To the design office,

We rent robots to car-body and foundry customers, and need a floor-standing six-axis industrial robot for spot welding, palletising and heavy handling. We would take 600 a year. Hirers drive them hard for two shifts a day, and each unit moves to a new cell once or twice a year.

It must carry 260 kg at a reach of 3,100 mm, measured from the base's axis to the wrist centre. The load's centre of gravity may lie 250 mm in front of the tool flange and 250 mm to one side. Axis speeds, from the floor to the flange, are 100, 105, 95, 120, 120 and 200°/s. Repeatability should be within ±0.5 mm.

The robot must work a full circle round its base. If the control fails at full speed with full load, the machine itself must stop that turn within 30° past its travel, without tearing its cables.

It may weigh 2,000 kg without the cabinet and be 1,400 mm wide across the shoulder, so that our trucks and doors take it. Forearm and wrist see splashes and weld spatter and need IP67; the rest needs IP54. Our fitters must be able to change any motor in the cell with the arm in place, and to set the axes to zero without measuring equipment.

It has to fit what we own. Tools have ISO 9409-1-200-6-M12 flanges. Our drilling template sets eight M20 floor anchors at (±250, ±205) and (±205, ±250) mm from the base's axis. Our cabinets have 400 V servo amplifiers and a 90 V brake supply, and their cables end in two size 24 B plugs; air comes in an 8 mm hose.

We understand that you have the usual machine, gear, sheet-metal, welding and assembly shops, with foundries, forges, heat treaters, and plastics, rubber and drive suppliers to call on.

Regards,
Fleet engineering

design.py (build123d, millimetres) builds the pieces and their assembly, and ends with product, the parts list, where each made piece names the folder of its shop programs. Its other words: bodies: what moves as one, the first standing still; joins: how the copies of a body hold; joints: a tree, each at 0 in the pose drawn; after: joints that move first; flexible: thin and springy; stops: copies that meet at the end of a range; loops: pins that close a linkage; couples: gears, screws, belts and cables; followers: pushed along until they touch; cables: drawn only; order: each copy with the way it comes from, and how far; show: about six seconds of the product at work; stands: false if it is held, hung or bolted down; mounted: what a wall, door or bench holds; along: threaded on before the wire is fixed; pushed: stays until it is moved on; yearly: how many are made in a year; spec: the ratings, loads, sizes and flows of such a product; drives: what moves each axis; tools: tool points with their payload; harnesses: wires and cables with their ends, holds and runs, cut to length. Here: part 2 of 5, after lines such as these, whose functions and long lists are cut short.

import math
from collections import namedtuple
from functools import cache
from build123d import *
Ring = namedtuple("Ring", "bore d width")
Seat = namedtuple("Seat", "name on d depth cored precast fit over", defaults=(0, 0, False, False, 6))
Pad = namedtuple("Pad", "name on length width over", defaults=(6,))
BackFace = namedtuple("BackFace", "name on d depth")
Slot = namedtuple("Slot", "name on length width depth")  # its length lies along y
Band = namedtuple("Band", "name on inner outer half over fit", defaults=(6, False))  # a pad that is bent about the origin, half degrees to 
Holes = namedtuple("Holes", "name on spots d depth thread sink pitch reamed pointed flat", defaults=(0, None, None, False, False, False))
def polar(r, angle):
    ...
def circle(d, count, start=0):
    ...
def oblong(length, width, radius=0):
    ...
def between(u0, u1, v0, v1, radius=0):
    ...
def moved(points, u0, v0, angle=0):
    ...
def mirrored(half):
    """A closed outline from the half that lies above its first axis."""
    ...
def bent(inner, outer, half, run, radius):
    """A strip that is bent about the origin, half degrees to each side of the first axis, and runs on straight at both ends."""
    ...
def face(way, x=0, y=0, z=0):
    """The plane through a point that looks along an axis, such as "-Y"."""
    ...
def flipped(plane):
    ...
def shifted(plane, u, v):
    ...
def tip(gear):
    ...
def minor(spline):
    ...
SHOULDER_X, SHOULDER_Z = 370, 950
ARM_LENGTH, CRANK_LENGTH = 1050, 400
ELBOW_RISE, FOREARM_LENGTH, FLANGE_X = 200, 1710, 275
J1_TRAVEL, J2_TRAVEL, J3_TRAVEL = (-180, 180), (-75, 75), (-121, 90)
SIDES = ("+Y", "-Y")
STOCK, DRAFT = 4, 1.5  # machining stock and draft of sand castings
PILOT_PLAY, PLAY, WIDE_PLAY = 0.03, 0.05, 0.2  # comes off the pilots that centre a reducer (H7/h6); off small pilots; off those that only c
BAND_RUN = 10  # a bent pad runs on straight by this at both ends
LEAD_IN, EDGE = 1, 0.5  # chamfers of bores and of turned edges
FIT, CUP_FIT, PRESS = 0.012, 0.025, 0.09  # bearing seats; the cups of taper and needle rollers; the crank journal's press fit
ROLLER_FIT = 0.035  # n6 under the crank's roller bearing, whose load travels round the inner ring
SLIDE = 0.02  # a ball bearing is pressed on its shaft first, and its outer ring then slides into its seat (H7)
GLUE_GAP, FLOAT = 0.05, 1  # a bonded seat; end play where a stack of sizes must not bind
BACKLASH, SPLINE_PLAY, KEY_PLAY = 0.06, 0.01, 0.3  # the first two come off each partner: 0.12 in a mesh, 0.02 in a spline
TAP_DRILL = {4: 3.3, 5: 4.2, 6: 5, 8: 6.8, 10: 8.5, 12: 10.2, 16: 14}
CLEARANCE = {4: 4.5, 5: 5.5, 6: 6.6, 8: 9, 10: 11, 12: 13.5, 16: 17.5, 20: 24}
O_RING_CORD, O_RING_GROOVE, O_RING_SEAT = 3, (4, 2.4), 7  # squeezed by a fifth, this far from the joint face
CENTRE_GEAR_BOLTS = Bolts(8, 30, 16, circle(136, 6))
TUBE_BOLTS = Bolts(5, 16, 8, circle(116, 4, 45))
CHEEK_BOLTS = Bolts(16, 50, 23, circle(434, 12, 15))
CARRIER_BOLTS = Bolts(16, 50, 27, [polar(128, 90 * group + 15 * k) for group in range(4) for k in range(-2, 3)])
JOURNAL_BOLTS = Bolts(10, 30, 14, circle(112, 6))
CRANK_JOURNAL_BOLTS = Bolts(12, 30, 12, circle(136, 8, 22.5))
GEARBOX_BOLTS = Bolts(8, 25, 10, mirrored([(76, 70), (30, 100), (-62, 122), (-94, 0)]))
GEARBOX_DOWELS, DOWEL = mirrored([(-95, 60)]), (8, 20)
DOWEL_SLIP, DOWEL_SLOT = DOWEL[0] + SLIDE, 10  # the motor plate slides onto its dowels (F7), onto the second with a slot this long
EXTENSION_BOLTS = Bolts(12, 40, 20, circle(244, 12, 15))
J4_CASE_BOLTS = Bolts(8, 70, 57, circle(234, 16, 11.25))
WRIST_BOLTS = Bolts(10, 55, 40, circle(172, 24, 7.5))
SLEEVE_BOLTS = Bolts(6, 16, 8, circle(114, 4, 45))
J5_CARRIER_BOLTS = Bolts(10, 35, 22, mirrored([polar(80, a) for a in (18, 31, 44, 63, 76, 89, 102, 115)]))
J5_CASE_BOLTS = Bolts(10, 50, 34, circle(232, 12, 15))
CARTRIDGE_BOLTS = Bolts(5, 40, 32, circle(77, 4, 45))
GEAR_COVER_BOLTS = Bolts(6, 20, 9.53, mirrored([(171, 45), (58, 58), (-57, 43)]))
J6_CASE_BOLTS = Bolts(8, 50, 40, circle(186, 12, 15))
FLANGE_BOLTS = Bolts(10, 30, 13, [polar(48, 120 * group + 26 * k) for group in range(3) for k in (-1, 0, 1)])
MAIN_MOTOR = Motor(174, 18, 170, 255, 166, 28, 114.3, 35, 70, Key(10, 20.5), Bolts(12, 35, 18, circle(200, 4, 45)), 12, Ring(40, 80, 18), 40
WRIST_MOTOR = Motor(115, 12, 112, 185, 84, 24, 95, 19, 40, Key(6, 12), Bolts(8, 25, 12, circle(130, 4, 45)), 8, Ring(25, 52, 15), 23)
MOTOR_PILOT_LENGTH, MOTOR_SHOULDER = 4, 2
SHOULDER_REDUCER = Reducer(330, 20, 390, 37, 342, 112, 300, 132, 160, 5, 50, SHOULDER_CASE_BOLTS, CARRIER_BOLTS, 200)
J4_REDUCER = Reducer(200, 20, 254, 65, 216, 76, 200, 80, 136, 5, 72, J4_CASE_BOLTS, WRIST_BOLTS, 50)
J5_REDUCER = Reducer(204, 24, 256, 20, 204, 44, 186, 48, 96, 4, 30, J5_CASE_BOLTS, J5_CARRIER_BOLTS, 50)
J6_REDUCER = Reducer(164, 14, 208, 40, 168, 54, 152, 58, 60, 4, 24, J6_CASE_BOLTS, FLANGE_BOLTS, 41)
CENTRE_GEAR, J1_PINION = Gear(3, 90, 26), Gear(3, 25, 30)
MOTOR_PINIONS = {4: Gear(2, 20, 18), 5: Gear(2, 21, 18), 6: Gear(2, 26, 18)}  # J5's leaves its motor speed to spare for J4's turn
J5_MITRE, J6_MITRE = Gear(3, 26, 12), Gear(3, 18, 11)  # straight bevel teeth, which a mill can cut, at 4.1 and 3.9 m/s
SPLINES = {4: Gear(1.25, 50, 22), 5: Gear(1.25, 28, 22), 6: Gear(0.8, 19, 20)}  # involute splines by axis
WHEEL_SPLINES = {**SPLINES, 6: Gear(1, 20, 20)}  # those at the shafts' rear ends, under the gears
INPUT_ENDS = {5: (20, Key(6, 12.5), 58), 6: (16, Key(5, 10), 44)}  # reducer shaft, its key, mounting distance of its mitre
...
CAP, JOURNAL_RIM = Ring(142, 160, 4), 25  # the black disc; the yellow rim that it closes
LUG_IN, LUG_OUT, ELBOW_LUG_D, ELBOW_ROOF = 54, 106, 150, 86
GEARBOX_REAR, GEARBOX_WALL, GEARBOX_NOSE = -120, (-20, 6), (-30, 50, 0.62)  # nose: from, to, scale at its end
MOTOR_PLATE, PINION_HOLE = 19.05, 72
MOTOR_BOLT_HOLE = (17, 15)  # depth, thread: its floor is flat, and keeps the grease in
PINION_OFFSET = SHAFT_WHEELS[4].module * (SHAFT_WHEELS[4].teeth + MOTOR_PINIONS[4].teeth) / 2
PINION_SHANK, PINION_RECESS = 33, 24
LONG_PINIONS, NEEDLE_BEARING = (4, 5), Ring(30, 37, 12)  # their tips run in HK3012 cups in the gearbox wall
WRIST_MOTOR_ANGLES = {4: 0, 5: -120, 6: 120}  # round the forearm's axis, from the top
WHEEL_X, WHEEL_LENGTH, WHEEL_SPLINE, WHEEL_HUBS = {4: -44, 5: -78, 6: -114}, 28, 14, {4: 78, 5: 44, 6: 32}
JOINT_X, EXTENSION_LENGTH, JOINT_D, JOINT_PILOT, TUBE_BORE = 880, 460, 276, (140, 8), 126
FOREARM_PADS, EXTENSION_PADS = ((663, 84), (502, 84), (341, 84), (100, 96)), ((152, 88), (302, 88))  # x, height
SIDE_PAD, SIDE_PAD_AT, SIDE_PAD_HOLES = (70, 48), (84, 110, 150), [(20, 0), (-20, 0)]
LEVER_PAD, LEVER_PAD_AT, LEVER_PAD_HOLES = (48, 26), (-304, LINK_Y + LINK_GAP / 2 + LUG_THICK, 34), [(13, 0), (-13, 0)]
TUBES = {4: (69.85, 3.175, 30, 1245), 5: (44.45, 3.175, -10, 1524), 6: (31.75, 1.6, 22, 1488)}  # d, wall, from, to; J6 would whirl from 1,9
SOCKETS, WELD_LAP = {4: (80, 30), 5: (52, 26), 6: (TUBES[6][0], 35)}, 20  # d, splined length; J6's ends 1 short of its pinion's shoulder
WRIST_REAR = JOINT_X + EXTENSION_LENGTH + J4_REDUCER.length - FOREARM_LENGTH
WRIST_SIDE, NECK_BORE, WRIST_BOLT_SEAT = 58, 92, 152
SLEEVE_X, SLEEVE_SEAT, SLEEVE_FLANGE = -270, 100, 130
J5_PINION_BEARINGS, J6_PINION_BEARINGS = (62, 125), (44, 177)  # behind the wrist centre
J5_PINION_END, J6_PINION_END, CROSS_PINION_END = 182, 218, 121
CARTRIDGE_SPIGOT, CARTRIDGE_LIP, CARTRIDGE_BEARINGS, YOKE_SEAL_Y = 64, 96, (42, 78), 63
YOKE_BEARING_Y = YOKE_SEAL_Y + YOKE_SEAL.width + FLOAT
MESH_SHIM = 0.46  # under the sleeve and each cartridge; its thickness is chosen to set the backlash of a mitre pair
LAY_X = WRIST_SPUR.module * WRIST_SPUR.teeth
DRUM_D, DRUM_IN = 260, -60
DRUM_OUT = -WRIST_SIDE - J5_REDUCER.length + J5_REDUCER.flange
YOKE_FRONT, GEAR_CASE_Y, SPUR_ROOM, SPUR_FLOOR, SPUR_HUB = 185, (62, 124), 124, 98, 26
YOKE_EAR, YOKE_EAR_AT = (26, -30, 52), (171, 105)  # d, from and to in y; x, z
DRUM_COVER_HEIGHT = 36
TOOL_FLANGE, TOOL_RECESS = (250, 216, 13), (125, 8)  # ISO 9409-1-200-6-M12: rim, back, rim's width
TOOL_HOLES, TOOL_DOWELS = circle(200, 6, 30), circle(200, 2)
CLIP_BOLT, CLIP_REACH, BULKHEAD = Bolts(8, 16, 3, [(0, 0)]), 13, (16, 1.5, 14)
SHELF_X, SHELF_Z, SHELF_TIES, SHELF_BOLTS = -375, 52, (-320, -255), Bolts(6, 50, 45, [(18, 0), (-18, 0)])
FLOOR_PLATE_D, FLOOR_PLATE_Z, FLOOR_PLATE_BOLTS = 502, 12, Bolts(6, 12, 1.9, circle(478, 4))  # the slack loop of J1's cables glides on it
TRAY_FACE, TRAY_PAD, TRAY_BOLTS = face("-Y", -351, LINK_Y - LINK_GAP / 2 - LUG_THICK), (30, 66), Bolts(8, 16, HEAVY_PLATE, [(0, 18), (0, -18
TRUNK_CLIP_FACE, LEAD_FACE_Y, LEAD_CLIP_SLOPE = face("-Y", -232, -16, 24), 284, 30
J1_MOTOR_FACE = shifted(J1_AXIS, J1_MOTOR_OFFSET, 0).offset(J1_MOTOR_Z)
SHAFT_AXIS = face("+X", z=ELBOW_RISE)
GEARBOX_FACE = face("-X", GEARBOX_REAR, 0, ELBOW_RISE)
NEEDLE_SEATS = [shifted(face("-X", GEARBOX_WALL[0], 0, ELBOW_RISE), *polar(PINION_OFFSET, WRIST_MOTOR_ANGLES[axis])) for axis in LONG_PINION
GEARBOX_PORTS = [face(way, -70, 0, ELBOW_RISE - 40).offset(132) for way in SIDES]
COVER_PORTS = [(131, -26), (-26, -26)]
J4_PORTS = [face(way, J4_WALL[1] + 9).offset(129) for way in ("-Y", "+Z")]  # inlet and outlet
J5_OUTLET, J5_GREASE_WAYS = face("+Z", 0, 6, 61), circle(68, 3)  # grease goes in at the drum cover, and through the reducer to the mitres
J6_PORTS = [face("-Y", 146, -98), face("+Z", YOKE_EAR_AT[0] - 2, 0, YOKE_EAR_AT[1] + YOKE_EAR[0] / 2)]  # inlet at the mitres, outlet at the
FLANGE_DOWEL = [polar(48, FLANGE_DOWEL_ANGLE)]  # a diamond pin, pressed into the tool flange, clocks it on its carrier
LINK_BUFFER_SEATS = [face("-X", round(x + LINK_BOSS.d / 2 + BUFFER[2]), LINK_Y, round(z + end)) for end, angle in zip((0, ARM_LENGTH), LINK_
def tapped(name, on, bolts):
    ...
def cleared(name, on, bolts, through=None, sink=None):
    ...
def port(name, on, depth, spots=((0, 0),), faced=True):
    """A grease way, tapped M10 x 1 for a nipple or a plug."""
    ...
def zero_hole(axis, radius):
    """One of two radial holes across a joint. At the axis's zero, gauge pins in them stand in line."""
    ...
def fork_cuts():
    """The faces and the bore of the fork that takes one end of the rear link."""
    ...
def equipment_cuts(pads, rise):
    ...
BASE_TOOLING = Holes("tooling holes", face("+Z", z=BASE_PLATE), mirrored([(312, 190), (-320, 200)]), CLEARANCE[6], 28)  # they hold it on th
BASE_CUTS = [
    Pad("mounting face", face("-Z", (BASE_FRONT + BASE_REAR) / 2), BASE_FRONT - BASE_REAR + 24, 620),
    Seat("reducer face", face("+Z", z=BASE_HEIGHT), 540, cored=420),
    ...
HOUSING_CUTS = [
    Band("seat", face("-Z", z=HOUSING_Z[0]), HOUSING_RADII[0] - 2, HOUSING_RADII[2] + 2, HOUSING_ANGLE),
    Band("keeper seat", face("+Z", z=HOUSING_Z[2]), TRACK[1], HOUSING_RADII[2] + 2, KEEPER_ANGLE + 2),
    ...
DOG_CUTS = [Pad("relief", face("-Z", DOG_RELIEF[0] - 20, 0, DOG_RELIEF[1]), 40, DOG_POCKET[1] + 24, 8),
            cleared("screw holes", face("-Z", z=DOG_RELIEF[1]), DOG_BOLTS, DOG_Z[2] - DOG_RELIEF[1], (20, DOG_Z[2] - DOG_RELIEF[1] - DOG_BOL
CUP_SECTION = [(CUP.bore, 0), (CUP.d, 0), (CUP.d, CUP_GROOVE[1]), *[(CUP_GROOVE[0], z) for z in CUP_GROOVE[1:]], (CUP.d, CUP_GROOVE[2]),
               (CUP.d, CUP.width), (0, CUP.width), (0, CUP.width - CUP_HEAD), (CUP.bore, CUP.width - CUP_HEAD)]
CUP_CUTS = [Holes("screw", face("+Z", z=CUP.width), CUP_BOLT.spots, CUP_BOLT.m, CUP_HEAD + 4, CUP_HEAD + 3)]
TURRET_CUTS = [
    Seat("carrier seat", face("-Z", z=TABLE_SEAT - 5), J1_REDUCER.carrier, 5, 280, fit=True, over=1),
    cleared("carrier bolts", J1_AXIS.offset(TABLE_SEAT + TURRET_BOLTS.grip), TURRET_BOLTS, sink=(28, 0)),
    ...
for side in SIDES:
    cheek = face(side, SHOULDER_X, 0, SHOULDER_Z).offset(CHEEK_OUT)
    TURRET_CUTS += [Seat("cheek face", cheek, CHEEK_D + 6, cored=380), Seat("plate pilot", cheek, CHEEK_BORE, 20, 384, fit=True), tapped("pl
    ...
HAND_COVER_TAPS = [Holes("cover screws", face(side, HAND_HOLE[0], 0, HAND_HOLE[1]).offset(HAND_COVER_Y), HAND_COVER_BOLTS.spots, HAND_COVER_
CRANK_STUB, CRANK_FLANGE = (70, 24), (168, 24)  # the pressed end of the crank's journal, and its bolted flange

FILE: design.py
LINK_TOOLING = Holes("tooling holes", face("-Y").offset(LINK_WIDTH / 2), [(-8, 80), (-6, ARM_LENGTH - 80)], CLEARANCE[6], LINK_WIDTH + 1)  # they hold it on the table
LINK_CUP_Z, LINK_CUTS = LINK_BOSS.width / 2 - LINK_SEAL.width - BEARINGS["33108"].width, []
for side in SIDES:
    for end in (0, ARM_LENGTH):
        boss = face(side, z=end).offset(LINK_BOSS.width / 2)
        LINK_CUTS += [Seat("boss face", boss, LINK_BOSS.d + 4, cored=50), Seat("bearing seat", boss, LINK_SEAL.d - CUP_FIT, LINK_SEAL.width + BEARINGS["33108"].width, 48, fit=True)]
LINK_CUTS += [Seat("shoulder bore", face("+Y", z=end).offset(LINK_CUP_Z), LINK_SHOULDER, 2 * LINK_CUP_Z + 1, 52, over=1) for end in (0, ARM_LENGTH)]
FOREARM_CUTS = [
    Seat("joint face", SHAFT_AXIS.offset(JOINT_X), JOINT_D + 4, cored=118),
    Seat("joint pilot", SHAFT_AXIS.offset(JOINT_X), JOINT_PILOT[0], JOINT_PILOT[1] + 1, 122, fit=True),
    tapped("extension bolts", SHAFT_AXIS.offset(JOINT_X), EXTENSION_BOLTS),
    Pad("gearbox face", shifted(GEARBOX_FACE, 20, 0), 264, 284),
    Seat("shaft bearing seat", face("-X", GEARBOX_WALL[0], 0, ELBOW_RISE), BEARINGS["61914"].d + GLUE_GAP, -GEARBOX_WALL[0], 88, fit=True),
    *[cut for on in NEEDLE_SEATS for cut in (Seat("pinion relief", on, NEEDLE_BEARING.bore + 2, NEEDLE_BEARING.width + 2), Seat("pinion bearing seat", on, NEEDLE_BEARING.d - CUP_FIT, NEEDLE_BEARING.width, NEEDLE_BEARING.bore, fit=True))],
    tapped("plate screws", GEARBOX_FACE, GEARBOX_BOLTS),
    Holes("dowel holes", GEARBOX_FACE, GEARBOX_DOWELS, DOWEL[0], 13, reamed=True),
    *[port("grease way", on, 30) for on in GEARBOX_PORTS],
    Pad("side pad", face("+Y", *SIDE_PAD_AT), SIDE_PAD[0] + 10, SIDE_PAD[1] + 10),
    Holes("side pad holes", face("+Y", *SIDE_PAD_AT), SIDE_PAD_HOLES, 10, 20, 15),
    Pad("lever pad", face("+Y", *LEVER_PAD_AT), LEVER_PAD[0] + 8, LEVER_PAD[1] + 8), Holes("lever pad holes", face("+Y", *LEVER_PAD_AT), LEVER_PAD_HOLES, 6, 11, 8),
    *equipment_cuts(FOREARM_PADS, ELBOW_RISE), *fork_cuts(),
    Pad("tray pad", TRAY_FACE, TRAY_PAD[0] + 8, TRAY_PAD[1] + 8), tapped("tray screws", TRAY_FACE, TRAY_BOLTS),
    Pad("clip pad", TRUNK_CLIP_FACE, 36, 36), tapped("clip screw", TRUNK_CLIP_FACE, CLIP_BOLT),
]
ELBOW_CUP_Y = LUG_OUT - ELBOW_SEAL.width - 1 - BEARINGS["32212"].width
for side in SIDES:
    lug = face(side).offset(LUG_OUT)
    FOREARM_CUTS += [Seat("lug face", lug, ELBOW_LUG_D + 4, cored=90), Seat("bearing seat", lug, ELBOW_SEAL.d - CUP_FIT, LUG_OUT - ELBOW_CUP_Y, 90, fit=True),
                     port("grease outlet", face(side).offset(ELBOW_CUP_Y - 3), 16, faced=False)._replace(thread=13)]
EXTENSION_CUTS = [
    cleared("flange bolts", face("-X"), EXTENSION_BOLTS),
    tapped("reducer bolts", face("+X", EXTENSION_LENGTH), J4_CASE_BOLTS),
    port("grease inlet", J4_PORTS[0], 38, faced=False), zero_hole(face("+Y", EXTENSION_LENGTH - 12), 129),
    port("grease outlet", J4_PORTS[1], 38, faced=False), *equipment_cuts(EXTENSION_PADS, 0),
]
WRIST_BODY_CUTS = [
    Seat("carrier face", face("-Y").offset(WRIST_SIDE), 206, cored=84),
    Seat("carrier pilot", face("-Y").offset(WRIST_SIDE), J5_REDUCER.pilot, J5_REDUCER.pilot_length + 1, 88, fit=True),
    Seat("cartridge face", face("+Y", y=WRIST_SIDE), 114, cored=48),
    Seat("cartridge bore", face("+Y", y=WRIST_SIDE), CARTRIDGE_SPIGOT, 44, 54, fit=True),
    tapped("cartridge screws", face("+Y", y=WRIST_SIDE), CARTRIDGE_BOLTS),
    cleared("carrier bolts", face("+Y", y=J5_CARRIER_BOLTS.grip - WRIST_SIDE), J5_CARRIER_BOLTS, sink=(17, 0)),
    Seat("rear face", face("-X", WRIST_REAR), 214, cored=84),
    Seat("rear pilot", face("-X", WRIST_REAR), J4_REDUCER.pilot, SLEEVE_X - WRIST_REAR, 88, fit=True),
    Seat("sleeve seat", face("-X", SLEEVE_X), SLEEVE_SEAT, 42, 88, fit=True, over=1),
    tapped("sleeve screws", face("-X", SLEEVE_X), SLEEVE_BOLTS),
    cleared("flange bolts", face("-X", WRIST_REAR), WRIST_BOLTS, WRIST_BOLTS.grip + STOCK),
]
WRIST_BODY_PORTS = [port("grease outlet", J5_OUTLET, 20, faced=False), zero_hole(face("+Y", WRIST_REAR + 12), 104), zero_hole(face("+Z", y=11 - WRIST_SIDE), 100)]
YOKE_PORTS = [port("grease inlet", J6_PORTS[0], 70, faced=False), port("grease outlet", J6_PORTS[1], 54, faced=False)._replace(pointed=True),
              zero_hole(face("+Z", y=DRUM_IN - 13), DRUM_D / 2), zero_hole(face("-Y", YOKE_FRONT - 8), 112)]
YOKE_CUTS = [
    Seat("drum face", face("-Y", y=DRUM_OUT), DRUM_D + 6, cored=188),
    Seat("drum bore", face("-Y", y=DRUM_OUT), J5_REDUCER.barrel, DRUM_IN - DRUM_OUT + 1, 192, fit=True),
    tapped("drum bolts", face("-Y", y=DRUM_OUT), J5_CASE_BOLTS)._replace(thread=18, depth=21),
    Pad("cover face", face("+Y", 55, GEAR_CASE_Y[1]), 276, 166),
    *[Seat("gear room", face("+Y", x, GEAR_CASE_Y[1]), SPUR_ROOM, GEAR_CASE_Y[1] - SPUR_FLOOR, cored) for x, cored in ((0, 104), (LAY_X, 54))],
    Seat("bearing bore", face("+Y", y=SPUR_FLOOR), BEARINGS["61818"].d + GLUE_GAP, SPUR_FLOOR - GEAR_CASE_Y[0] + 1, 104, fit=True, over=1),
    Seat("cartridge room", face("+Y", LAY_X, SPUR_FLOOR), CARTRIDGE_LIP + 2, SPUR_FLOOR - WRIST_SIDE, 54, over=1),
    Seat("cartridge bore", face("+Y", LAY_X, WRIST_SIDE), CARTRIDGE_SPIGOT, 44, 54, fit=True, over=1),
    tapped("cartridge screws", face("+Y", LAY_X, WRIST_SIDE), CARTRIDGE_BOLTS),
    tapped("cover screws", face("+Y", y=GEAR_CASE_Y[1]), GEAR_COVER_BOLTS),
    Holes("ear holes", face("+Y", y=YOKE_EAR[2]), mirrored([YOKE_EAR_AT]), 10, 20, 15),
    Seat("reducer face", face("+X", YOKE_FRONT), 230, cored=56),
    Seat("reducer pilot", face("+X", YOKE_FRONT), J6_REDUCER.spigot, J6_REDUCER.spigot_length + 1, 58, fit=True),
    tapped("reducer bolts", face("+X", YOKE_FRONT), J6_CASE_BOLTS),
]

# ---------------------------------------------------------------- turned pieces, as (diameter, z) round their section
def ring_groove(bore, z, play=WIDE_PLAY):
    """An O-ring's groove, centred on z, in a spigot that enters this bore."""
    d, root, half = bore - play, bore - 2 * O_RING_GROOVE[1], O_RING_GROOVE[0] / 2
    return [(d, z - half), (root, z - half), (root, z + half), (d, z + half)]


CABLE_TUBE_SECTION = [(CABLE_TUBE.bore, -CABLE_TUBE.width + 4), (96, -CABLE_TUBE.width), (97.5, -CABLE_TUBE.width), (TUBE_SEAL.bore, -CABLE_TUBE.width + 4), (TUBE_SEAL.bore, -26), (CABLE_TUBE.d - WIDE_PLAY, -23),
                      *ring_groove(CABLE_TUBE.d, -O_RING_SEAT), (CABLE_TUBE.d - WIDE_PLAY, 0), (TUBE_FLANGE, 0), (TUBE_FLANGE, TUBE_BOLTS.grip), (99, TUBE_BOLTS.grip), (CABLE_TUBE.bore, 3)]
CENTRE_GEAR_SECTION = [(CENTRE_GEAR_BORE, 0), (tip(CENTRE_GEAR), 0), (tip(CENTRE_GEAR), CENTRE_GEAR.width), (230, CENTRE_GEAR.width), (230, CENTRE_GEAR_BOLTS.grip), (CENTRE_GEAR_BORE, CENTRE_GEAR_BOLTS.grip)]
J1_PINION_LENGTH = J1_MOTOR_Z - MOTOR_SHOULDER - CENTRE_GEAR_Z + 2
J1_WASHER_Z = MAIN_MOTOR.shaft_length - MOTOR_SHOULDER + 1

J1_PINION_SECTION = [(MAIN_MOTOR.shaft, 0), (60, 0), (60, J1_PINION_LENGTH - J1_PINION.width), (tip(J1_PINION), J1_PINION_LENGTH - J1_PINION.width), (tip(J1_PINION), J1_PINION_LENGTH),
                     (46, J1_PINION_LENGTH), (46, J1_WASHER_Z), (MAIN_MOTOR.shaft, J1_WASHER_Z)]
PLATE_SECTION = [(d, y - CHEEK_OUT) for d, y in (
    (56, CARRIER_FACE + 6), (SHOULDER_REDUCER.pilot, CARRIER_FACE + 6), (SHOULDER_REDUCER.pilot, CARRIER_FACE), (350, CARRIER_FACE), (356, CHEEK_OUT - PLATE_SPIGOT), (CHEEK_BORE - PILOT_PLAY, CHEEK_OUT - PLATE_SPIGOT),
    (CHEEK_BORE - PILOT_PLAY, CHEEK_OUT), (PLATE_D, CHEEK_OUT), (PLATE_D, CHEEK_OUT + CHEEK_BOLTS.grip), (PLATE_BOSS + 16, CHEEK_OUT + CHEEK_BOLTS.grip), (PLATE_BOSS, MOTOR_FACE), (MAIN_MOTOR.pilot, MOTOR_FACE),
    (MAIN_MOTOR.pilot, MOTOR_FACE - MOTOR_PILOT_LENGTH - 1), (INPUT_SEAL.d, MOTOR_FACE - MOTOR_PILOT_LENGTH - 1), (INPUT_SEAL.d, INPUT_SEAL_Y), (56, INPUT_SEAL_Y))]
PLATE_CUTS = [cleared("cheek bolts", Plane.XY.offset(CHEEK_BOLTS.grip), CHEEK_BOLTS), cleared("carrier bolts", Plane.XY.offset(MOTOR_FACE - CHEEK_OUT), CARRIER_BOLTS),
              Holes("motor bolts", Plane.XY.offset(MOTOR_FACE - CHEEK_OUT), MAIN_MOTOR.bolts.spots, MAIN_MOTOR.bolts.m, 22.5, 19.5),
              Holes("jacking holes", Plane.XY.offset(CHEEK_BOLTS.grip), PLATE_JACK_HOLES, 8, 29, 26), Holes("equipment holes", Plane.XY.offset(CHEEK_BOLTS.grip), PLATE_HOLES, 8, 16, 12),
              port("grease ways", Plane.XY.offset(MOTOR_FACE - CHEEK_OUT), 22, PLATE_PORTS, faced=False),
              *[Seat("grease pocket", face("-Z", *spot, CARRIER_FACE - CHEEK_OUT), *GREASE_POCKET, over=1) for spot in GREASE_POCKETS]]
CRANK_BEARING_Y, CRANK_FLANGE_Y = ARM_BOSS_Y - BEARINGS["24020"].width, CRANK_BOSS_Y - CRANK_FLANGE[1]
CRANK_JOURNAL_SECTION = [(0, CRANK_BEARING_Y), (BEARINGS["24020"].bore + ROLLER_FIT, CRANK_BEARING_Y), (BEARINGS["24020"].bore + ROLLER_FIT, ARM_BOSS_Y), (108, ARM_BOSS_Y), (108, CRANK_FLANGE_Y),
                         (CRANK_FLANGE[0], CRANK_FLANGE_Y), (CRANK_FLANGE[0], CRANK_BOSS_Y),
                         (CRANK_STUB[0] + PRESS, CRANK_BOSS_Y), (CRANK_STUB[0] + PRESS, CRANK_BOSS_Y + CRANK_STUB[1]), (0, CRANK_BOSS_Y + CRANK_STUB[1])]
CRANK_JOURNAL_CUTS = [cleared("screw holes", face("-Z", z=CRANK_FLANGE_Y), CRANK_JOURNAL_BOLTS, CRANK_FLANGE[1], (20, CRANK_FLANGE[1] - CRANK_JOURNAL_BOLTS.grip))]
JOURNAL_SHOULDER, JOURNAL_SEATS = ELBOW_CUP_Y + BEARINGS["32212"].width + ELBOW_SHIM.width, (BEARINGS["32212"].bore - FIT, ELBOW_SEAL.bore - PLAY)
JOURNAL_SECTION = [(0, ELBOW_CUP_Y), (JOURNAL_SEATS[0], ELBOW_CUP_Y), *[(d, JOURNAL_SHOULDER) for d in JOURNAL_SEATS], (JOURNAL_SEATS[1], EAR_OUT), (CAP.d, EAR_OUT),
                   (CAP.d, EAR_OUT + JOURNAL_RIM), (CAP.bore, EAR_OUT + JOURNAL_RIM), (CAP.bore, EAR_OUT + JOURNAL_BOLTS.grip), (0, EAR_OUT + JOURNAL_BOLTS.grip)]
JOURNAL_CUTS = [cleared("screw holes", Plane.XY.offset(EAR_OUT + JOURNAL_BOLTS.grip), JOURNAL_BOLTS)]
CAP_SPIGOT, CAP_O_RING = JOURNAL_RIM - JOURNAL_BOLTS.grip - 1, -5
CAP_SECTION = [(0, 0), (CAP.bore - 12, 0), (CAP.bore - 12, -CAP_SPIGOT), (CAP.bore - WIDE_PLAY, -CAP_SPIGOT), *ring_groove(CAP.bore, CAP_O_RING), (CAP.bore - WIDE_PLAY, 0),
               (CAP.d, 0), (CAP.d, CAP.width), (0, CAP.width)]
PIN_LENGTH = LINK_GAP + 2 * LUG_THICK
PIN_SECTION = [(0, -PIN_LENGTH - PIN_THREAD[2]), (PIN_THREAD[0] - 2, -PIN_LENGTH - PIN_THREAD[2]), (PIN_THREAD[0], 1 - PIN_LENGTH - PIN_THREAD[2]), (PIN_THREAD[0], 6 - PIN_LENGTH), (BEARINGS["33108"].bore - 0.02, 6 - PIN_LENGTH),
               (BEARINGS["33108"].bore - 0.02, 0), (PIN_HEAD[0], 0), PIN_HEAD, (PIN_SOCKET[0], PIN_HEAD[1]), (PIN_SOCKET[0], -PIN_SOCKET[1]), (0, -PIN_SOCKET[1])]
SPACER = Ring(BEARINGS["33108"].bore + 0.04, LINK_SEAL.bore, (LINK_GAP - LINK_BOSS.width) / 2 + LINK_SEAL.width)
LINK_SLEEVE = Ring(SPACER.bore, SPACER.d - PLAY, SPACER.width + LUG_THICK + FLOAT)  # slides in the fork, so that the locknut clamps the cones to the pin and the near lug
CONE_SETBACK = 0.05  # share of a taper roller bearing's width between the cup's back and the cone's face
PRELOAD_RING = Ring(SPACER.bore, SPACER.d, 2 * (LINK_CUP_Z + CONE_SETBACK * BEARINGS["33108"].width))  # between the cones; ground to give their preload


def ring_section(ring):
    return [(ring.bore, 0), (ring.d, 0), (ring.d, ring.width), (ring.bore, ring.width)]


def groove(d, z, size, way=1):
    """A circlip's groove in a shaft of diameter d; the clip bears on the work at z."""
    low, high = sorted((z, z + way * (CIRCLIPS[size].width + GROOVE_PLAY)))
    return [(d, low), (CIRCLIPS[size].bore, low), (CIRCLIPS[size].bore, high), (d, high)]


def relief(size, seats):
    """A shaft is turned thinner between the seats of two like bearings."""
    d, start, end = BEARINGS[size].bore, seats[0] + BEARINGS[size].width + 1, seats[1] - 1
    return [(d + FIT, start), (d - 0.5, start), (d - 0.5, end), (d + FIT, end)]


WHEEL_CLIPS, NECKS = {4: 65, 5: 38, 6: 22}, {4: 59, 5: 31.5, 6: 13}  # a neck lets the hob run out
WHEEL_NECKS = {**NECKS, 6: 17}
STUB_ENDS = {4: -50, 5: -83, 6: GEARBOX_REAR}


def stub_section(axis):
    """The splined rear end of a drive shaft, along the forearm, with a chamfer for its weld."""
    d, wall, start, _ = TUBES[axis]
    top, wheel, end, seat = tip(WHEEL_SPLINES[axis]), WHEEL_X[axis], STUB_ENDS[axis], WHEEL_X[axis] + WHEEL_LENGTH
    outer, middle, inner = BEARINGS["61914"], BEARINGS["61808"], BEARINGS["6001"]
    spline = [*groove(top, wheel, WHEEL_CLIPS[axis], -1), (top, wheel + WHEEL_SPLINE), (WHEEL_NECKS[axis], wheel + WHEEL_SPLINE), (WHEEL_NECKS[axis], seat)]
    rear, shoulder = {4: ([(48, end + middle.width), (middle.d + GLUE_GAP, end + middle.width), (middle.d + GLUE_GAP, end), (top, end)], [(outer.bore + FIT, seat), (outer.bore + FIT, seat + outer.width), (75, seat + outer.width), (75, 8), (d, 8)]),
                      5: ([(27, end + J6_SEAL.width), (J6_SEAL.d, end + J6_SEAL.width), (J6_SEAL.d, end), (top, end)], [(middle.bore + FIT, seat), (middle.bore + FIT, seat + middle.width), (d, seat + middle.width)]),
                      6: ([(0, end - inner.width), (inner.bore + FIT / 2, end - inner.width), (inner.bore + FIT / 2, end), (16, end), (top, end + 1.5)],
                          [(J6_SEAL.bore, seat), (J6_SEAL.bore, seat + J6_SEAL_LAND), (25, seat + J6_SEAL_LAND), (25, start - 8), (d, start - 8)])}[axis]
    return [*rear, *spline, *shoulder, (d, start - 3), (d - 1.5 * wall, start), (d - 2 * wall - 0.2, start), (d - 2 * wall - 0.2, start + WELD_LAP), (rear[0][0], start + WELD_LAP)]


def socket_section(axis):
    """A splined coupling laps over its tube; that of J6 goes into it, to pass through the J5 coupling."""
    (d, length), bore, seat, wall = SOCKETS[axis], minor(SPLINES[axis]), TUBES[axis][0] + 0.15, TUBES[axis][1]
    if axis == 6:
        return [(bore, 0), (20, 0), (20, -WELD_LAP), (d - 2 * wall - 0.2, -WELD_LAP), (d - 2 * wall - 0.2, 0), (d - 1.5 * wall, 0), (d, 3), (d, length), (bore, length)]
    return [(bore, 0), (seat, 0), (seat, -WELD_LAP), (d, -WELD_LAP), (d, length), (bore, length)]


def wheel_section(gear, spline, hub, length):
    return [(minor(spline), 0), (tip(gear), 0), (tip(gear), gear.width), (hub, gear.width), (hub, length), (minor(spline), length)]


PINION_X = round(GEARBOX_REAR - MOTOR_PLATE) + MOTOR_SHOULDER


def pinion_teeth(axis):
    """Where a motor pinion's teeth begin and end, from the shoulder of the motor's shaft."""
    start = WHEEL_X[axis] - 1 - PINION_X
    return start, start + MOTOR_PINIONS[axis].width


PINION_WASHER_Z, PINION_JOURNAL = pinion_teeth(6)[1], NEEDLE_BEARING.bore - FIT


def pinion_length(axis):
    return GEARBOX_WALL[0] + NEEDLE_BEARING.width - PINION_X if axis in LONG_PINIONS else PINION_WASHER_Z


def pinion_section(axis):
    (start, end), top, length = pinion_teeth(axis), tip(MOTOR_PINIONS[axis]), pinion_length(axis)
    journal = [(PINION_JOURNAL, end), (PINION_JOURNAL, length - 1.5), (PINION_JOURNAL - 1, length), (PINION_RECESS, length), (PINION_RECESS, PINION_WASHER_Z)] if axis in LONG_PINIONS else []
    return [(WRIST_MOTOR.shaft, 0), (PINION_SHANK, 0), (PINION_SHANK, start), (top, start), (top, end), *journal, (WRIST_MOTOR.shaft, PINION_WASHER_Z)]


def mitre_head(gear):
    """The blank of a mitre gear from its toe face round to its back, with the cone's apex at z = 0."""
    r, m = gear.module * gear.teeth / 2, gear.module / math.sqrt(2)
    toe = 1 - gear.width / (r * math.sqrt(2))
    crown, back = (2 * (r + m), r - m), (2 * (r - 2.6 * m), r + 2.6 * m)
    return [(round(d, 2), round(z, 2)) for d, z in ((2 * (r - 1.7 * m) * toe, (r + 1.7 * m) * toe), (crown[0] * toe, crown[1] * toe), crown, back)]


def bevel_gear_section(gear, axis):
    (bore, _, back), head = INPUT_ENDS[axis], mitre_head(gear)
    return [(bore, head[0][1]), *head, (2 * bore, head[-1][1]), (2 * bore, back), (bore, back)]


J5_HEAD, J6_HEAD = mitre_head(J5_MITRE), mitre_head(J6_MITRE)
J5_CLIP_Z, J6_CLIP_Z = J5_PINION_BEARINGS[1] + BEARINGS["6008"].width, J6_PINION_BEARINGS[1] + BEARINGS["6803"].width
SPUR_Y, SPUR_LENGTH = CARTRIDGE_BEARINGS[1] + BEARINGS["6004"].width, 26
J5_PINION_SECTION = [(22, 55), (32, 55), (32, 53), (37 + SLIDE, 53), (37 + SLIDE, J5_HEAD[0][1]), *J5_HEAD, (47, J5_HEAD[-1][1]), (47, J5_PINION_BEARINGS[0]), (40 + FIT, J5_PINION_BEARINGS[0]),
                     *relief("6008", J5_PINION_BEARINGS), *groove(40 + FIT, J5_CLIP_Z, 40), (40 + FIT, 146),
                     (NECKS[5], 146), (NECKS[5], J5_PINION_END - SPLINES[5].width), (tip(SPLINES[5]), J5_PINION_END - SPLINES[5].width), (tip(SPLINES[5]), J5_PINION_END), (26 + SLIDE, J5_PINION_END),
                     (26 + SLIDE, J6_PINION_BEARINGS[1]), (22, J6_PINION_BEARINGS[1])]
J6_PINION_SECTION = [(0, J6_HEAD[0][1]), *J6_HEAD, (25, J6_HEAD[-1][1]), (25, J6_PINION_BEARINGS[0]), (20 + FIT, J6_PINION_BEARINGS[0]), (20 + FIT, J6_PINION_BEARINGS[0] + 10),
                     (19.5, J6_PINION_BEARINGS[0] + 12), (19.5, J6_PINION_BEARINGS[1] - 1), (17 + FIT, J6_PINION_BEARINGS[1] - 1),
                     *groove(17 + FIT, J6_CLIP_Z, 17), (17 + FIT, 185), (tip(SPLINES[6]), 186), (NECKS[6], 186), (NECKS[6], J6_PINION_END - SPLINES[6].width), (tip(SPLINES[6]), J6_PINION_END - SPLINES[6].width),
                     (tip(SPLINES[6]), J6_PINION_END), (0, J6_PINION_END)]
CROSS_PINION_SECTION = [(0, J6_HEAD[0][1]), *J6_HEAD, (26, J6_HEAD[-1][1]), (26, CARTRIDGE_BEARINGS[0]), (20 + FIT, CARTRIDGE_BEARINGS[0]), *relief("6004", CARTRIDGE_BEARINGS),
                        (20 + FIT, SPUR_Y), (NECKS[6], SPUR_Y), (NECKS[6], CROSS_PINION_END - SPLINES[6].width),
                        (tip(SPLINES[6]), CROSS_PINION_END - SPLINES[6].width), *groove(tip(SPLINES[6]), SPUR_Y + SPUR_LENGTH, 17), (tip(SPLINES[6]), CROSS_PINION_END), (0, CROSS_PINION_END)]
SLEEVE_SECTION = [(60, J5_PINION_BEARINGS[0] + 15), (68 + SLIDE, J5_PINION_BEARINGS[0] + 15), (68 + SLIDE, J5_PINION_BEARINGS[0]), (84, J5_PINION_BEARINGS[0]), (84, -SLEEVE_X - 40), (SLEEVE_SEAT - PLAY, -SLEEVE_X - 40),
                  (SLEEVE_SEAT - PLAY, MESH_SHIM - SLEEVE_X), (SLEEVE_FLANGE, MESH_SHIM - SLEEVE_X), (SLEEVE_FLANGE, SLEEVE_BOLTS.grip - SLEEVE_X), (70, SLEEVE_BOLTS.grip - SLEEVE_X), (70, J5_CLIP_Z + 4), (68 + SLIDE, J5_CLIP_Z + 1),
                  (68 + SLIDE, J5_PINION_BEARINGS[1]), (60, J5_PINION_BEARINGS[1])]
CARTRIDGE_SECTION = [(36, CARTRIDGE_BEARINGS[0] + 12), (42 + SLIDE, CARTRIDGE_BEARINGS[0] + 12), (42 + SLIDE, CARTRIDGE_BEARINGS[0]), (CARTRIDGE_SPIGOT - PLAY, CARTRIDGE_BEARINGS[0]), (CARTRIDGE_SPIGOT - PLAY, WRIST_SIDE + MESH_SHIM),
                     (YOKE_SEAL.bore - 2, WRIST_SIDE + MESH_SHIM), (YOKE_SEAL.bore - PLAY, YOKE_SEAL_Y - 1), (YOKE_SEAL.bore - PLAY, YOKE_BEARING_Y - 1), (90 + FIT, YOKE_BEARING_Y),
                     (90 + FIT, YOKE_BEARING_Y + 13), (CARTRIDGE_LIP, YOKE_BEARING_Y + 13), (CARTRIDGE_LIP, SPUR_Y), (42 + SLIDE, SPUR_Y), (42 + SLIDE, CARTRIDGE_BEARINGS[1]), (36, CARTRIDGE_BEARINGS[1])]
DRUM_COVER_RIM = J5_CASE_BOLTS.grip - J5_REDUCER.flange
DRUM_COVER_SECTION = [(0, 28), (J5_REDUCER.spigot - 8, 28), (J5_REDUCER.spigot, 25), (J5_REDUCER.spigot, 0), (J5_REDUCER.d - 2, 0), (J5_REDUCER.d - 2, DRUM_COVER_RIM), (214, DRUM_COVER_RIM), (214, 28),
                      (198, DRUM_COVER_HEIGHT), (0, DRUM_COVER_HEIGHT)]
FLANGE_THICK = FLANGE_X - YOKE_FRONT - J6_REDUCER.length
TOOL_FLANGE_SECTION = [(0, J6_REDUCER.pilot_length + 1), (J6_REDUCER.pilot, J6_REDUCER.pilot_length + 1), (J6_REDUCER.pilot, 0), (TOOL_FLANGE[1], 0), (TOOL_FLANGE[0], FLANGE_THICK - TOOL_FLANGE[2]),
                       (TOOL_FLANGE[0], FLANGE_THICK), (TOOL_RECESS[0], FLANGE_THICK), (TOOL_RECESS[0], FLANGE_THICK - TOOL_RECESS[1]), (0, FLANGE_THICK - TOOL_RECESS[1])]
FLANGE_WEB = FLANGE_THICK - TOOL_RECESS[1]
TOOL_FLANGE_CUTS = [Holes("tool holes", Plane.XY.offset(FLANGE_THICK), TOOL_HOLES, 12, 24, 20), Holes("dowel holes", Plane.XY.offset(FLANGE_THICK), TOOL_DOWELS, 12, 12, reamed=True),
                    cleared("carrier bolts", Plane.XY.offset(FLANGE_WEB), FLANGE_BOLTS, FLANGE_WEB, (18, FLANGE_WEB - FLANGE_BOLTS.grip)),
                    Holes("carrier dowel", Plane.XY.offset(FLANGE_WEB), FLANGE_DOWEL, DOWEL[0], FLANGE_WEB + 1, reamed=True), zero_hole(face("+Y", z=FLANGE_THICK - TOOL_FLANGE[2] / 2), TOOL_FLANGE[0] / 2)]
CABLE_TUBE_CUTS = [cleared("screw holes", Plane.XY.offset(TUBE_BOLTS.grip), TUBE_BOLTS)]
CENTRE_GEAR_CUTS = [cleared("screw holes", Plane.XY.offset(CENTRE_GEAR_BOLTS.grip), CENTRE_GEAR_BOLTS)]
SLEEVE_CUTS = [cleared("screw holes", Plane.XY.offset(SLEEVE_BOLTS.grip - SLEEVE_X), SLEEVE_BOLTS)]
CARTRIDGE_CUTS = [cleared("screw holes", Plane.XY.offset(SPUR_Y), CARTRIDGE_BOLTS)]
DRUM_COVER_CUTS = [cleared("bolt holes", Plane.XY.offset(DRUM_COVER_RIM), J5_CASE_BOLTS, DRUM_COVER_RIM), port("grease inlet", Plane.XY.offset(DRUM_COVER_HEIGHT), 13, faced=False)]
PLATE_BACK = Plane.XY.offset(MOTOR_PLATE)
MOTOR_PLATE_CUTS = [Seat("bearing seat", face("-Z"), BEARINGS["6001"].d + SLIDE, BEARINGS["6001"].width, fit=True, over=0), Seat("bearing relief", face("-Z"), 22, BEARINGS["6001"].width + 2, over=0),
                    Holes("dowel hole", face("-Z"), GEARBOX_DOWELS[:1], DOWEL_SLIP, DOWEL[1] / 2, reamed=True),
                    Slot("dowel slot", shifted(face("-Z"), *GEARBOX_DOWELS[1]), DOWEL_SLOT, DOWEL_SLIP, DOWEL[1] / 2),
                    cleared("screw holes", PLATE_BACK, GEARBOX_BOLTS, MOTOR_PLATE, (14, MOTOR_PLATE - GEARBOX_BOLTS.grip))]
for angle in WRIST_MOTOR_ANGLES.values():
    mount = shifted(PLATE_BACK, *polar(PINION_OFFSET, angle))
    MOTOR_PLATE_CUTS += [Seat("motor pilot", mount, WRIST_MOTOR.pilot, MOTOR_PILOT_LENGTH + 1, PINION_HOLE - 2, fit=True, over=0),
                         Holes("motor bolts", mount, WRIST_MOTOR.bolts.spots, WRIST_MOTOR.bolts.m, *MOTOR_BOLT_HOLE, flat=True)]
GEAR_COVER_CUTS = [cleared("screw holes", Plane.XY.offset(GEAR_COVER_BOLTS.grip), GEAR_COVER_BOLTS), port("grease ways", Plane.XY.offset(GEAR_COVER_BOLTS.grip), 15, COVER_PORTS, faced=False)._replace(thread=12)]


# ---------------------------------------------------------------- sketches and features
def rounded(points):
    """For each corner (u, v, radius): where its arc starts, its middle, where it ends, and its centre."""
    arcs = []
    for before, here, after in zip(points[-1:] + points[:-1], points, points[1:] + points[:1]):
        p, radius = Vector(here[:2]), here[2] if len(here) > 2 else 0
        if not radius:
            arcs.append((p, p, p, None))
            continue
        a, b = (Vector(before[:2]) - p).normalized(), (Vector(after[:2]) - p).normalized()
        half, inward = math.acos(a.dot(b)) / 2, (a + b).normalized()
        centre = p + inward * (radius / math.sin(half))
        arcs.append((p + a * (radius / math.tan(half)), centre - inward * radius, p + b * (radius / math.tan(half)), centre))
    return arcs


def outline(on, points):
    """A sketch of straight sides with rounded corners."""
    arcs = rounded(list(points))
    with BuildSketch(on) as sketch:
        with BuildLine():
            for (start, middle, end, centre), following in zip(arcs, arcs[1:] + arcs[:1]):
                if centre is not None:
                    ThreePointArc(start, middle, end)
                Line(end, following[0])
        make_face()
    return sketch.sketch.face()


def hexagon(flats):
    return circle(flats / math.cos(math.pi / 6), 6)


def octagon(flats):
    return circle(flats / math.cos(math.pi / 8), 8, 22.5)


def discs(on, d, spots=((0, 0),)):
    with BuildSketch(on) as sketch:
        with Locations(*spots):
            Circle(d / 2)
    return sketch.sketch


def prism(on, points, start, end, mode=Mode.ADD, draft=0):
    """Extrudes an outline between two offsets of a plane; with draft it narrows toward the end."""
    if end < start:
        on, points, start, end = flipped(on), [(u, -v, *rest) for u, v, *rest in points], -start, -end
    extrude(outline(on.offset(start), points), end - start, dir=on.z_dir, taper=draft, mode=mode)


def rod(on, d, start, end, mode=Mode.ADD, spots=((0, 0),)):
    extrude(discs(on.offset(start), d, spots), end - start, dir=on.z_dir, mode=mode)


def spin(section, on=Plane.XY, mode=Mode.ADD):
    """Revolves a section of (diameter, z) or (diameter, z, radius) about a plane's normal."""
    revolve(outline(Plane(on.origin, on.x_dir, -on.y_dir), [(d / 2, *rest) for d, *rest in section]), Axis(on.origin, on.z_dir), mode=mode)


def barrel(on, d, start, parting, end, mode=Mode.ADD):
    """A round boss of diameter d at the parting, with draft toward both ends."""
    lean = 2 * math.tan(math.radians(DRAFT))
    spin([(0, start), *[(d - lean * abs(z - parting), z) for z in sorted({start, parting, end})], (0, end)], on, mode)


def broken(section, sharp=()):
    """A turned section, listed anticlockwise, with its square outer edges chamfered, but for those in sharp."""
    points = []
    for before, (d, z), after in zip(section[-1:] + section[:-1], section, section[1:] + section[:1]):
        a, b = Vector((before[0] - d) / 2, before[1] - z), Vector((after[0] - d) / 2, after[1] - z)
        if d and (d, z) not in sharp and abs(a.dot(b)) < 1e-6 and b.cross(a).Z > 0 and min(a.length, b.length) > 3.5 * EDGE:
            points += [(d + 2 * EDGE * way.normalized().X, z + EDGE * way.normalized().Y) for way in (a, b)]
        else:
            points.append((d, z))
    return points


def tap_drill(holes):
    return holes.d - holes.pitch if holes.pitch else TAP_DRILL[holes.d]


def cutters(cut):
    """The room that one machined feature takes."""
    if isinstance(cut, Pad):
        return [extrude(outline(cut.on, oblong(cut.length, cut.width, 9.5)), cut.over, dir=cut.on.z_dir, mode=Mode.PRIVATE)]
    if isinstance(cut, Band):
        return [extrude(outline(cut.on, bent(cut.inner, cut.outer, cut.half, BAND_RUN, 9.5)), cut.over, dir=cut.on.z_dir, mode=Mode.PRIVATE)]
    if isinstance(cut, Slot):
        with BuildSketch(cut.on, mode=Mode.PRIVATE) as slot:
            SlotOverall(cut.length, cut.width, rotation=90)
        return [extrude(slot.sketch, cut.depth, dir=-cut.on.z_dir, mode=Mode.PRIVATE)]
    if isinstance(cut, BackFace):
        section = [(cut.d, -cut.depth - STOCK), (cut.d, -cut.depth)]
    elif isinstance(cut, Seat):
        section = [(cut.d, -cut.depth), *([(cut.d, -LEAD_IN), (cut.d + 4 * LEAD_IN, LEAD_IN)] if cut.fit else [(cut.d, cut.over)])]
    else:
        section = [(tap_drill(cut), -cut.depth), (tap_drill(cut), -cut.thread), (cut.d, -cut.thread)] if cut.thread else [(cut.d, -cut.depth)]
        if cut.reamed:
            section = [(cut.d - 0.2, -cut.depth - 1), (cut.d - 0.2, -cut.depth), *section]
        section += [(cut.d, -cut.sink[1]), (cut.sink[0], -cut.sink[1]), (cut.sink[0], 2 * STOCK)] if cut.sink else [(cut.d, EDGE)]
    drill_point = 0.3 * section[0][0] * getattr(cut, "pointed", False)
    room = revolve(outline(Plane.XZ, [(d / 2, z) for d, z in [(0, section[0][1] - drill_point), *section, (0, section[-1][1])]]), Axis.Z, mode=Mode.PRIVATE)
    return [cut.on.location * Pos(*spot) * room for spot in getattr(cut, "spots", [(0, 0)])]


def machine(cuts):
    """Takes the faces, then the seats, then the holes out of the piece that is being built."""
    stage = lambda cut: 2 if isinstance(cut, Holes) else int(getattr(cut, "fit", False))
    for k in sorted(set(map(stage, cuts))):
        add([room for cut in cuts if stage(cut) == k for room in cutters(cut)], mode=Mode.SUBTRACT)


def half_tooth(module, teeth, r, backlash):
    """Half the angle that a 20 degree involute tooth spans at radius r."""
    base, involute = module * teeth / 2 * math.cos(math.radians(20)), lambda a: math.tan(a) - a
    return math.degrees((math.pi * module / 2 - backlash) / (module * teeth) + involute(math.radians(20)) - involute(math.acos(min(1, base / r))))


def cut_teeth(gear, start, end, backlash=BACKLASH):
    """Cuts the tooth gaps of a spur gear or spline; a tooth stands on +x."""
    radii = [gear.module * (gear.teeth / 2 + rise) for rise in (-1.25, -0.1, 1.25)]
    with BuildSketch(Plane.XY.offset(start)) as gap:
        with BuildLine():
            one, other = ([polar(r, 180 / gear.teeth + way * (180 / gear.teeth - half_tooth(gear.module, gear.teeth, r, backlash))) for r in radii] for way in (-1, 1))
            ThreePointArc(*one)
            Line(one[2], other[2])
            ThreePointArc(*other)
            Line(other[0], one[0])
        make_face()
    extrude([Rot(0, 0, 360 * k / gear.teeth) * gap.sketch.face() for k in range(gear.teeth)], end - start, dir=(0, 0, 1), mode=Mode.SUBTRACT)


def spline_bore(spline):
    """The corners of the broached hole that takes a spline."""
    radii = [spline.module * (spline.teeth / 2 + rise) for rise in (-1.05, 0, 1.2)]
    flank = [(r, half_tooth(spline.module, spline.teeth, r, -SPLINE_PLAY)) for r in radii]
    return [polar(r, 360 * k / spline.teeth + way * half) for k in range(spline.teeth) for way in (-1, 1) for r, half in flank[::-way]]


def mitre_flank(gear, rise):
    """Where the line from the apex through a flank, rise modules over the pitch cone, meets the plane z = 1. The gap lies on +x."""
    r, teeth = gear.module * gear.teeth / 2, gear.teeth * math.sqrt(2)
    half = 180 / gear.teeth - math.sqrt(2) * half_tooth(gear.module, teeth, gear.module * (teeth / 2 + rise), BACKLASH)
    step = rise * gear.module / math.sqrt(2)
    return Vector(polar((r + step) / (r - step), half))


def mitre_gap(gear, z):
    """The section of one tooth gap, z from the apex, with a round root."""
    flank = [mitre_flank(gear, rise) * z for rise in (-1, 0.1, 1.2)]
    other = [Vector(p.X, -p.Y) for p in flank]
    with BuildSketch(Plane.XY.offset(z)) as gap:
        with BuildLine():
            ThreePointArc(*flank)
            Line(flank[2], other[2])
            ThreePointArc(*other)
            ThreePointArc(other[0], (flank[0].X - flank[0].Y, 0), flank[0])
        make_face()
    return gap.sketch.face()


def cut_mitre_teeth(gear):
    head = mitre_head(gear)
    gap = loft([mitre_gap(gear, head[1][1] - 1), mitre_gap(gear, head[3][1])], ruled=True, mode=Mode.PRIVATE)
    add([Rot(0, 0, 360 * k / gear.teeth) * gap for k in range(gear.teeth)], mode=Mode.SUBTRACT)


def keyway(key, start, end):
    prism(Plane.XY, between(0, key.top + KEY_PLAY, -key.width / 2, key.width / 2), start, end, Mode.SUBTRACT)


def fit_key(key, start, end):
    prism(Plane.XY, between(0, key.top, -key.width / 2 + 0.01, key.width / 2 - 0.01), start, end)


SIDE_VIEW = Plane((0, 0, 0), (1, 0, 0), (0, -1, 0))  # sketches in (x, z); offsets run along -y


def slab(points, y0, y1, mode=Mode.ADD, draft=0):
    """An outline in (x, z), extruded from y0 to y1."""
    prism(SIDE_VIEW, points, -y0, -y1, mode, draft)


def casting(body, core, cuts):
    with BuildPart() as piece:
        add(body)
        add(core, mode=Mode.SUBTRACT)
        machine(cuts)
    return piece.part

# ---------------------------------------------------------------- base
@cache
def base_body():
    with BuildPart() as body:
        prism(Plane.XY, BASE_PLAN, -STOCK, BASE_PLATE, draft=2)
        fillet(body.edges().group_by(Axis.Z)[-1], 5)
        spin(BASE_CONE)
        box = extrude(outline(Plane.XY, BOX_PLAN), BOX_HEIGHT, taper=DRAFT, mode=Mode.PRIVATE)
        add(box)
        for spot in BASE_BOSSES:
            spin([(0, 20), (BASE_BOSS[0], 20), (BASE_BOSS[1], BASE_BOSS[2], 8), (0, BASE_BOSS[2])], face("+Z", *spot))
        prism(Plane.XY, moved(PIER, 0, 0, PIER_ANGLE), -STOCK, BOX_HEIGHT, draft=DRAFT)
        for u, v in BASE_ARCHES:
            lean = math.hypot(u, v) * math.tan(math.radians(5))
            prism(Plane((u, v, BASE_PLATE), Vector(u, v, lean).cross(Vector(-v, u, 0)), (u, v, lean)), BASE_ARCH, -24, 0)
        prism(face("-X", BASE_REAR - STOCK), oblong(600, 600), 0, 20, Mode.SUBTRACT)
        for spot in BASE_TOOLING.spots:
            spin([(0, -STOCK), (30, -STOCK), (24, 7, 2), (0, 7)], face("+Z", *spot), Mode.SUBTRACT)
    return body.part


@cache
def base_core():
    with BuildPart() as core:
        spin(BASE_ROOM)
        prism(Plane.XY, BOX_ROOM, *BOX_ROOM_Z)
        prism(face("+X"), between(BOX_ROOM_Z[0], BASE_TUNNEL[3], -BASE_TUNNEL[2] / 2, BASE_TUNNEL[2] / 2, 15), *BASE_TUNNEL[:2])
        prism(face("+Z", SHELF_X), oblong(60, 36, 8), BOX_ROOM_Z[0] - 1, SHELF_Z, Mode.SUBTRACT, 5)
        for u, v in FLOOR_PLATE_BOLTS.spots:
            prism(Plane((u, v, FLOOR_PLATE_Z), (u, v, 0), (0, 0, 1)), mirrored([(24, 40), (-10, 12, 10)]), 0, 24, Mode.SUBTRACT)
    return core.part


def make_base():
    return casting(base_body(), base_core(), [BASE_TOOLING, *BASE_CUTS])


# ---------------------------------------------------------------- turret
def turret_section(z, rear, nose, front, half, radius, wall=0):
    slant = wall * (1.4 if z < 620 else 1.1)  # the front wall leans, so it is wider in a level section
    return outline(Plane.XY.offset(z), mirrored([(nose - slant, 0, 300), (front - slant, half - wall, radius - wall * 0.7), (rear + wall, half - wall, 30 - wall * 0.7), (rear + wall - 8, 0, 0)]))


def cheek_rings(mode):
    for way in SIDES:
        spin([(0, CHEEK_IN), (CHEEK_D + 2, CHEEK_IN, 6), (CHEEK_D - 3, CHEEK_OUT + STOCK, 6), (0, CHEEK_OUT + STOCK)], face(way, SHOULDER_X, 0, SHOULDER_Z), mode)


@cache
def turret_body():
    with BuildPart() as body:
        loft([turret_section(*row) for row in TURRET_ROWS])
        spin(TABLE)
        cheek_rings(Mode.ADD)
        for way in SIDES:
            for (x, z), root in zip(TRANSPORT_PADS, (0, CHEEK_IN - 10)):
                grown = 2 * (TRANSPORT_Y - root) * math.tan(math.radians(DRAFT))
                prism(face(way, x, 0, z), oblong(TRANSPORT_PAD[0] + grown, TRANSPORT_PAD[1] + grown, 12), root, TRANSPORT_Y + STOCK, draft=DRAFT)
            prism(face(way, HAND_HOLE[0], 0, HAND_HOLE[1]), oblong(HAND_COVER[0] + 8, HAND_COVER[1] + 8, 12), HAND_COVER_Y - 12, HAND_COVER_Y, draft=5)
    return body.part


@cache
def turret_core():
    with BuildPart() as core:
        loft([turret_section(*row, TURRET_WALL) for row in TURRET_ROWS[:-1]])
        prism(Plane.XY, oblong(1000, 1000), 0, TABLE_TOP, Mode.SUBTRACT)
        cheek_rings(Mode.SUBTRACT)
        slab(between(LIP[0], 700, LIP_Z - LIP[1], 900, 8), -CHEEK_OUT, CHEEK_OUT, Mode.SUBTRACT)
        prism(face("+X"), between(LIP_Z, SHOULDER_Z + CHEEK_D / 2 + 50, -CHEEK_IN - 1, CHEEK_IN + 1, 30), 100, 680)
        prism(face("+X"), between(TABLE_TOP, SHOULDER_Z, -CHEEK_IN - 1, CHEEK_IN + 1, 10), -330, 180)
        prism(J1_MOTOR_FACE, oblong(J1_MOTOR_PAD, J1_MOTOR_PAD, 16), TABLE_TOP - J1_MOTOR_Z - 1, STOCK, Mode.SUBTRACT, DRAFT)
        rod(Plane.XY, 128, TABLE_TOP - 1, TABLE_TOP + STOCK, Mode.SUBTRACT)
        (inner, outer), pad = J2_STOP_RADII, BUFFER[2]
        front, rear = (moved([(inner, way * pad, 2), (outer, way * pad, 4)], SHOULDER_X, SHOULDER_Z, angle) for angle, way in zip(J2_STOP_ANGLES, (-1, 1)))
        slab(front + rear[::-1], -CHEEK_OUT, J2_STOP_Y + BUFFER[1] / 2, Mode.SUBTRACT)
        spin(TABLE_ROOM)
        rod(Plane.XY, 94, TABLE_SEAT, TABLE_TOP + 20)
        rod(J1_MOTOR_FACE, 88, TABLE_SEAT - J1_MOTOR_Z - 10, 20)
        for way in SIDES:
            spin([(0, CHEEK_IN - 10), (CHEEK_BORE + 4, CHEEK_IN - 10), (CHEEK_BORE + 4, CHEEK_OUT - 20), (CHEEK_BORE - 8, CHEEK_OUT - 16), (CHEEK_BORE - 8, CHEEK_OUT + 50), (0, CHEEK_OUT + 50)],
                 face(way, SHOULDER_X, 0, SHOULDER_Z))
            for (x, z), d in ((HAND_HOLE, HAND_HOLE_D), (LEAD_HOLE, LEAD_HOLE_D - 2 * STOCK)):
                rod(face(way, x, 0, z), d, CHEEK_IN + 20, CHEEK_OUT + 30)
    return core.part


@cache
def turret_with_pads():
    """The turret's outside with the J1 motor's pad and the tube's boss, which the core shapes."""
    with BuildPart() as body:
        add(turret_body())
        prism(J1_MOTOR_FACE, oblong(J1_MOTOR_PAD + 6, J1_MOTOR_PAD + 6, 19), TABLE_SEAT + 20 - J1_MOTOR_Z, STOCK + 2)
        rod(Plane.XY, 134, TABLE_TOP, TABLE_TOP + STOCK + 2)
    return body.part


def make_turret():
    return casting(turret_with_pads(), turret_core(), TURRET_CUTS + HAND_COVER_TAPS)


# ---------------------------------------------------------------- end stop of J1
@cache
def housing_body():
    (seat, floor, top), (inner, wall, outer), back = HOUSING_Z, HOUSING_RADII, POST_FACE + CUP_POST + 5
    low, high, lean = seat - STOCK, top + STOCK, math.tan(math.radians(DRAFT))
    section = [(inner, low, 0), (outer, low, 0), (outer - lean * (high - low), high, 2), (wall + lean * (high - floor), high, 2), (wall, floor, 3), (inner + lean * (floor - low), floor, 2)]
    with BuildPart() as body:
        spin(ring_section(Ring(2 * inner + 8, 2 * outer + 40, floor - low)), Plane.XY.offset(low))
        for way in (1, -1):
            post = between(CUP_X - 24, CUP_X + 44, *sorted((way * (POST_FACE - STOCK), way * (back + 8))), 3)
            prism(Plane.XY, moved(post, 0, 0, way * CUP_ANGLE), floor, high, draft=DRAFT)
        fillet([edge for edge in body.edges().filter_by_position(Axis.Z, floor, floor) if not edge.is_closed], 3)
        rod(Plane.XY, 2 * wall + 20, low, high, Mode.INTERSECT)
        spin([(2 * r, *rest) for r, *rest in section])
        ends = moved([(CUP_X + 10, back, 6), (CUP_X - 15, back, 6)], 0, 0, CUP_ANGLE)
        prism(Plane.XY, mirrored([(outer + 20, ends[0][1]), *ends, (0, 0)]), low, high, Mode.INTERSECT, DRAFT)
    return body.part


def make_stop_housing():
    with BuildPart() as housing:
        add(housing_body())
        machine(HOUSING_CUTS)
    return housing.part


def make_stop_dog():
    with BuildPart() as dog:
        prism(Plane.XY, DOG_TOOTH, *DOG_Z[:2])
        prism(Plane.XY, DOG_FOOT, *DOG_Z[1:])
        machine(DOG_CUTS)
    return dog.part


def make_trailing_stop():
    with BuildPart() as stop:
        prism(Plane.XY, WEB, SHOE_TOP, NOSE_Z)
        prism(Plane.XY, SHOE, SHOE_TOP, NOSE_Z, Mode.INTERSECT)
        prism(Plane.XY, SHOE, TRACK_Z, SHOE_TOP)
        prism(Plane.XY, WEB, NOSE_Z, WEB_TOP)
    return stop.part


def make_stop_keeper():
    return folded(KEEPER)


def make_crush_cup():
    return turned(CUP_SECTION, CUP_CUTS)


def make_stop_buffer():
    with BuildPart() as buffer:
        rod(Plane.XY, CUP.d, 0, CUP_BUFFER)
    return buffer.part


# ---------------------------------------------------------------- lower arm, crank and link
def arm_section(z, rear, front, left, wall=0):
    right = ARM_RIGHT + wall if not wall or z > 250 else ARM_FLANGE_IN + 3
    lean, radius = (left - ARM_RIGHT) * math.tan(math.radians(DRAFT)), ARM_CORNER - wall * 0.7
    return outline(Plane.XY.offset(z), [(rear + wall, right, radius), (front - wall, right, radius), (front - wall - lean, left - wall * 1.15, radius), (rear + wall + lean, left - wall * 1.15, radius)])


@cache
def arm_body():
    with BuildPart() as body:
        loft([arm_section(*row) for row in ARM_ROWS])
        barrel(face("+Y"), HUB_D, -CASE_FACE - STOCK, ARM_PARTING, ARM_FLANGE_IN)
        barrel(face("+Y"), ARM_BOSS_D + 12, ARM_PARTING, ARM_PARTING, ARM_BOSS_Y + STOCK)
        barrel(face("+Y", z=ARM_LENGTH), EAR_D + 4, -EAR_OUT - STOCK, ARM_PARTING, EAR_OUT + STOCK)
        for angle, end, way in zip(J2_STOP_ANGLES, J2_TRAVEL[::-1], (1, -1)):
            lug = moved([(180, 0), (J2_LUG[0], 0, 4), (J2_LUG[0] - 4, way * J2_LUG[1], 10), (180, way * J2_LUG[2])][::way], 0, 0, angle + end + way * OVERRUN)
            for y in (2 - CASE_FACE, ARM_FLANGE_IN - 1):
                slab(lug, ARM_PARTING, y, draft=DRAFT)
        for on in LINK_BUFFER_SEATS:
            prism(on, oblong(BUFFER[0] + 12, BUFFER[1] + 12, 12), on.origin.X + 70, STOCK, draft=5)
    return body.part


def hub_recess(on):
    spin([(0, -SHOULDER_REDUCER.spigot_length - 3), (SHOULDER_REDUCER.spigot - 10, -SHOULDER_REDUCER.spigot_length - 3, 5), (SHOULDER_REDUCER.spigot - 7, 30), (0, 30)], on)
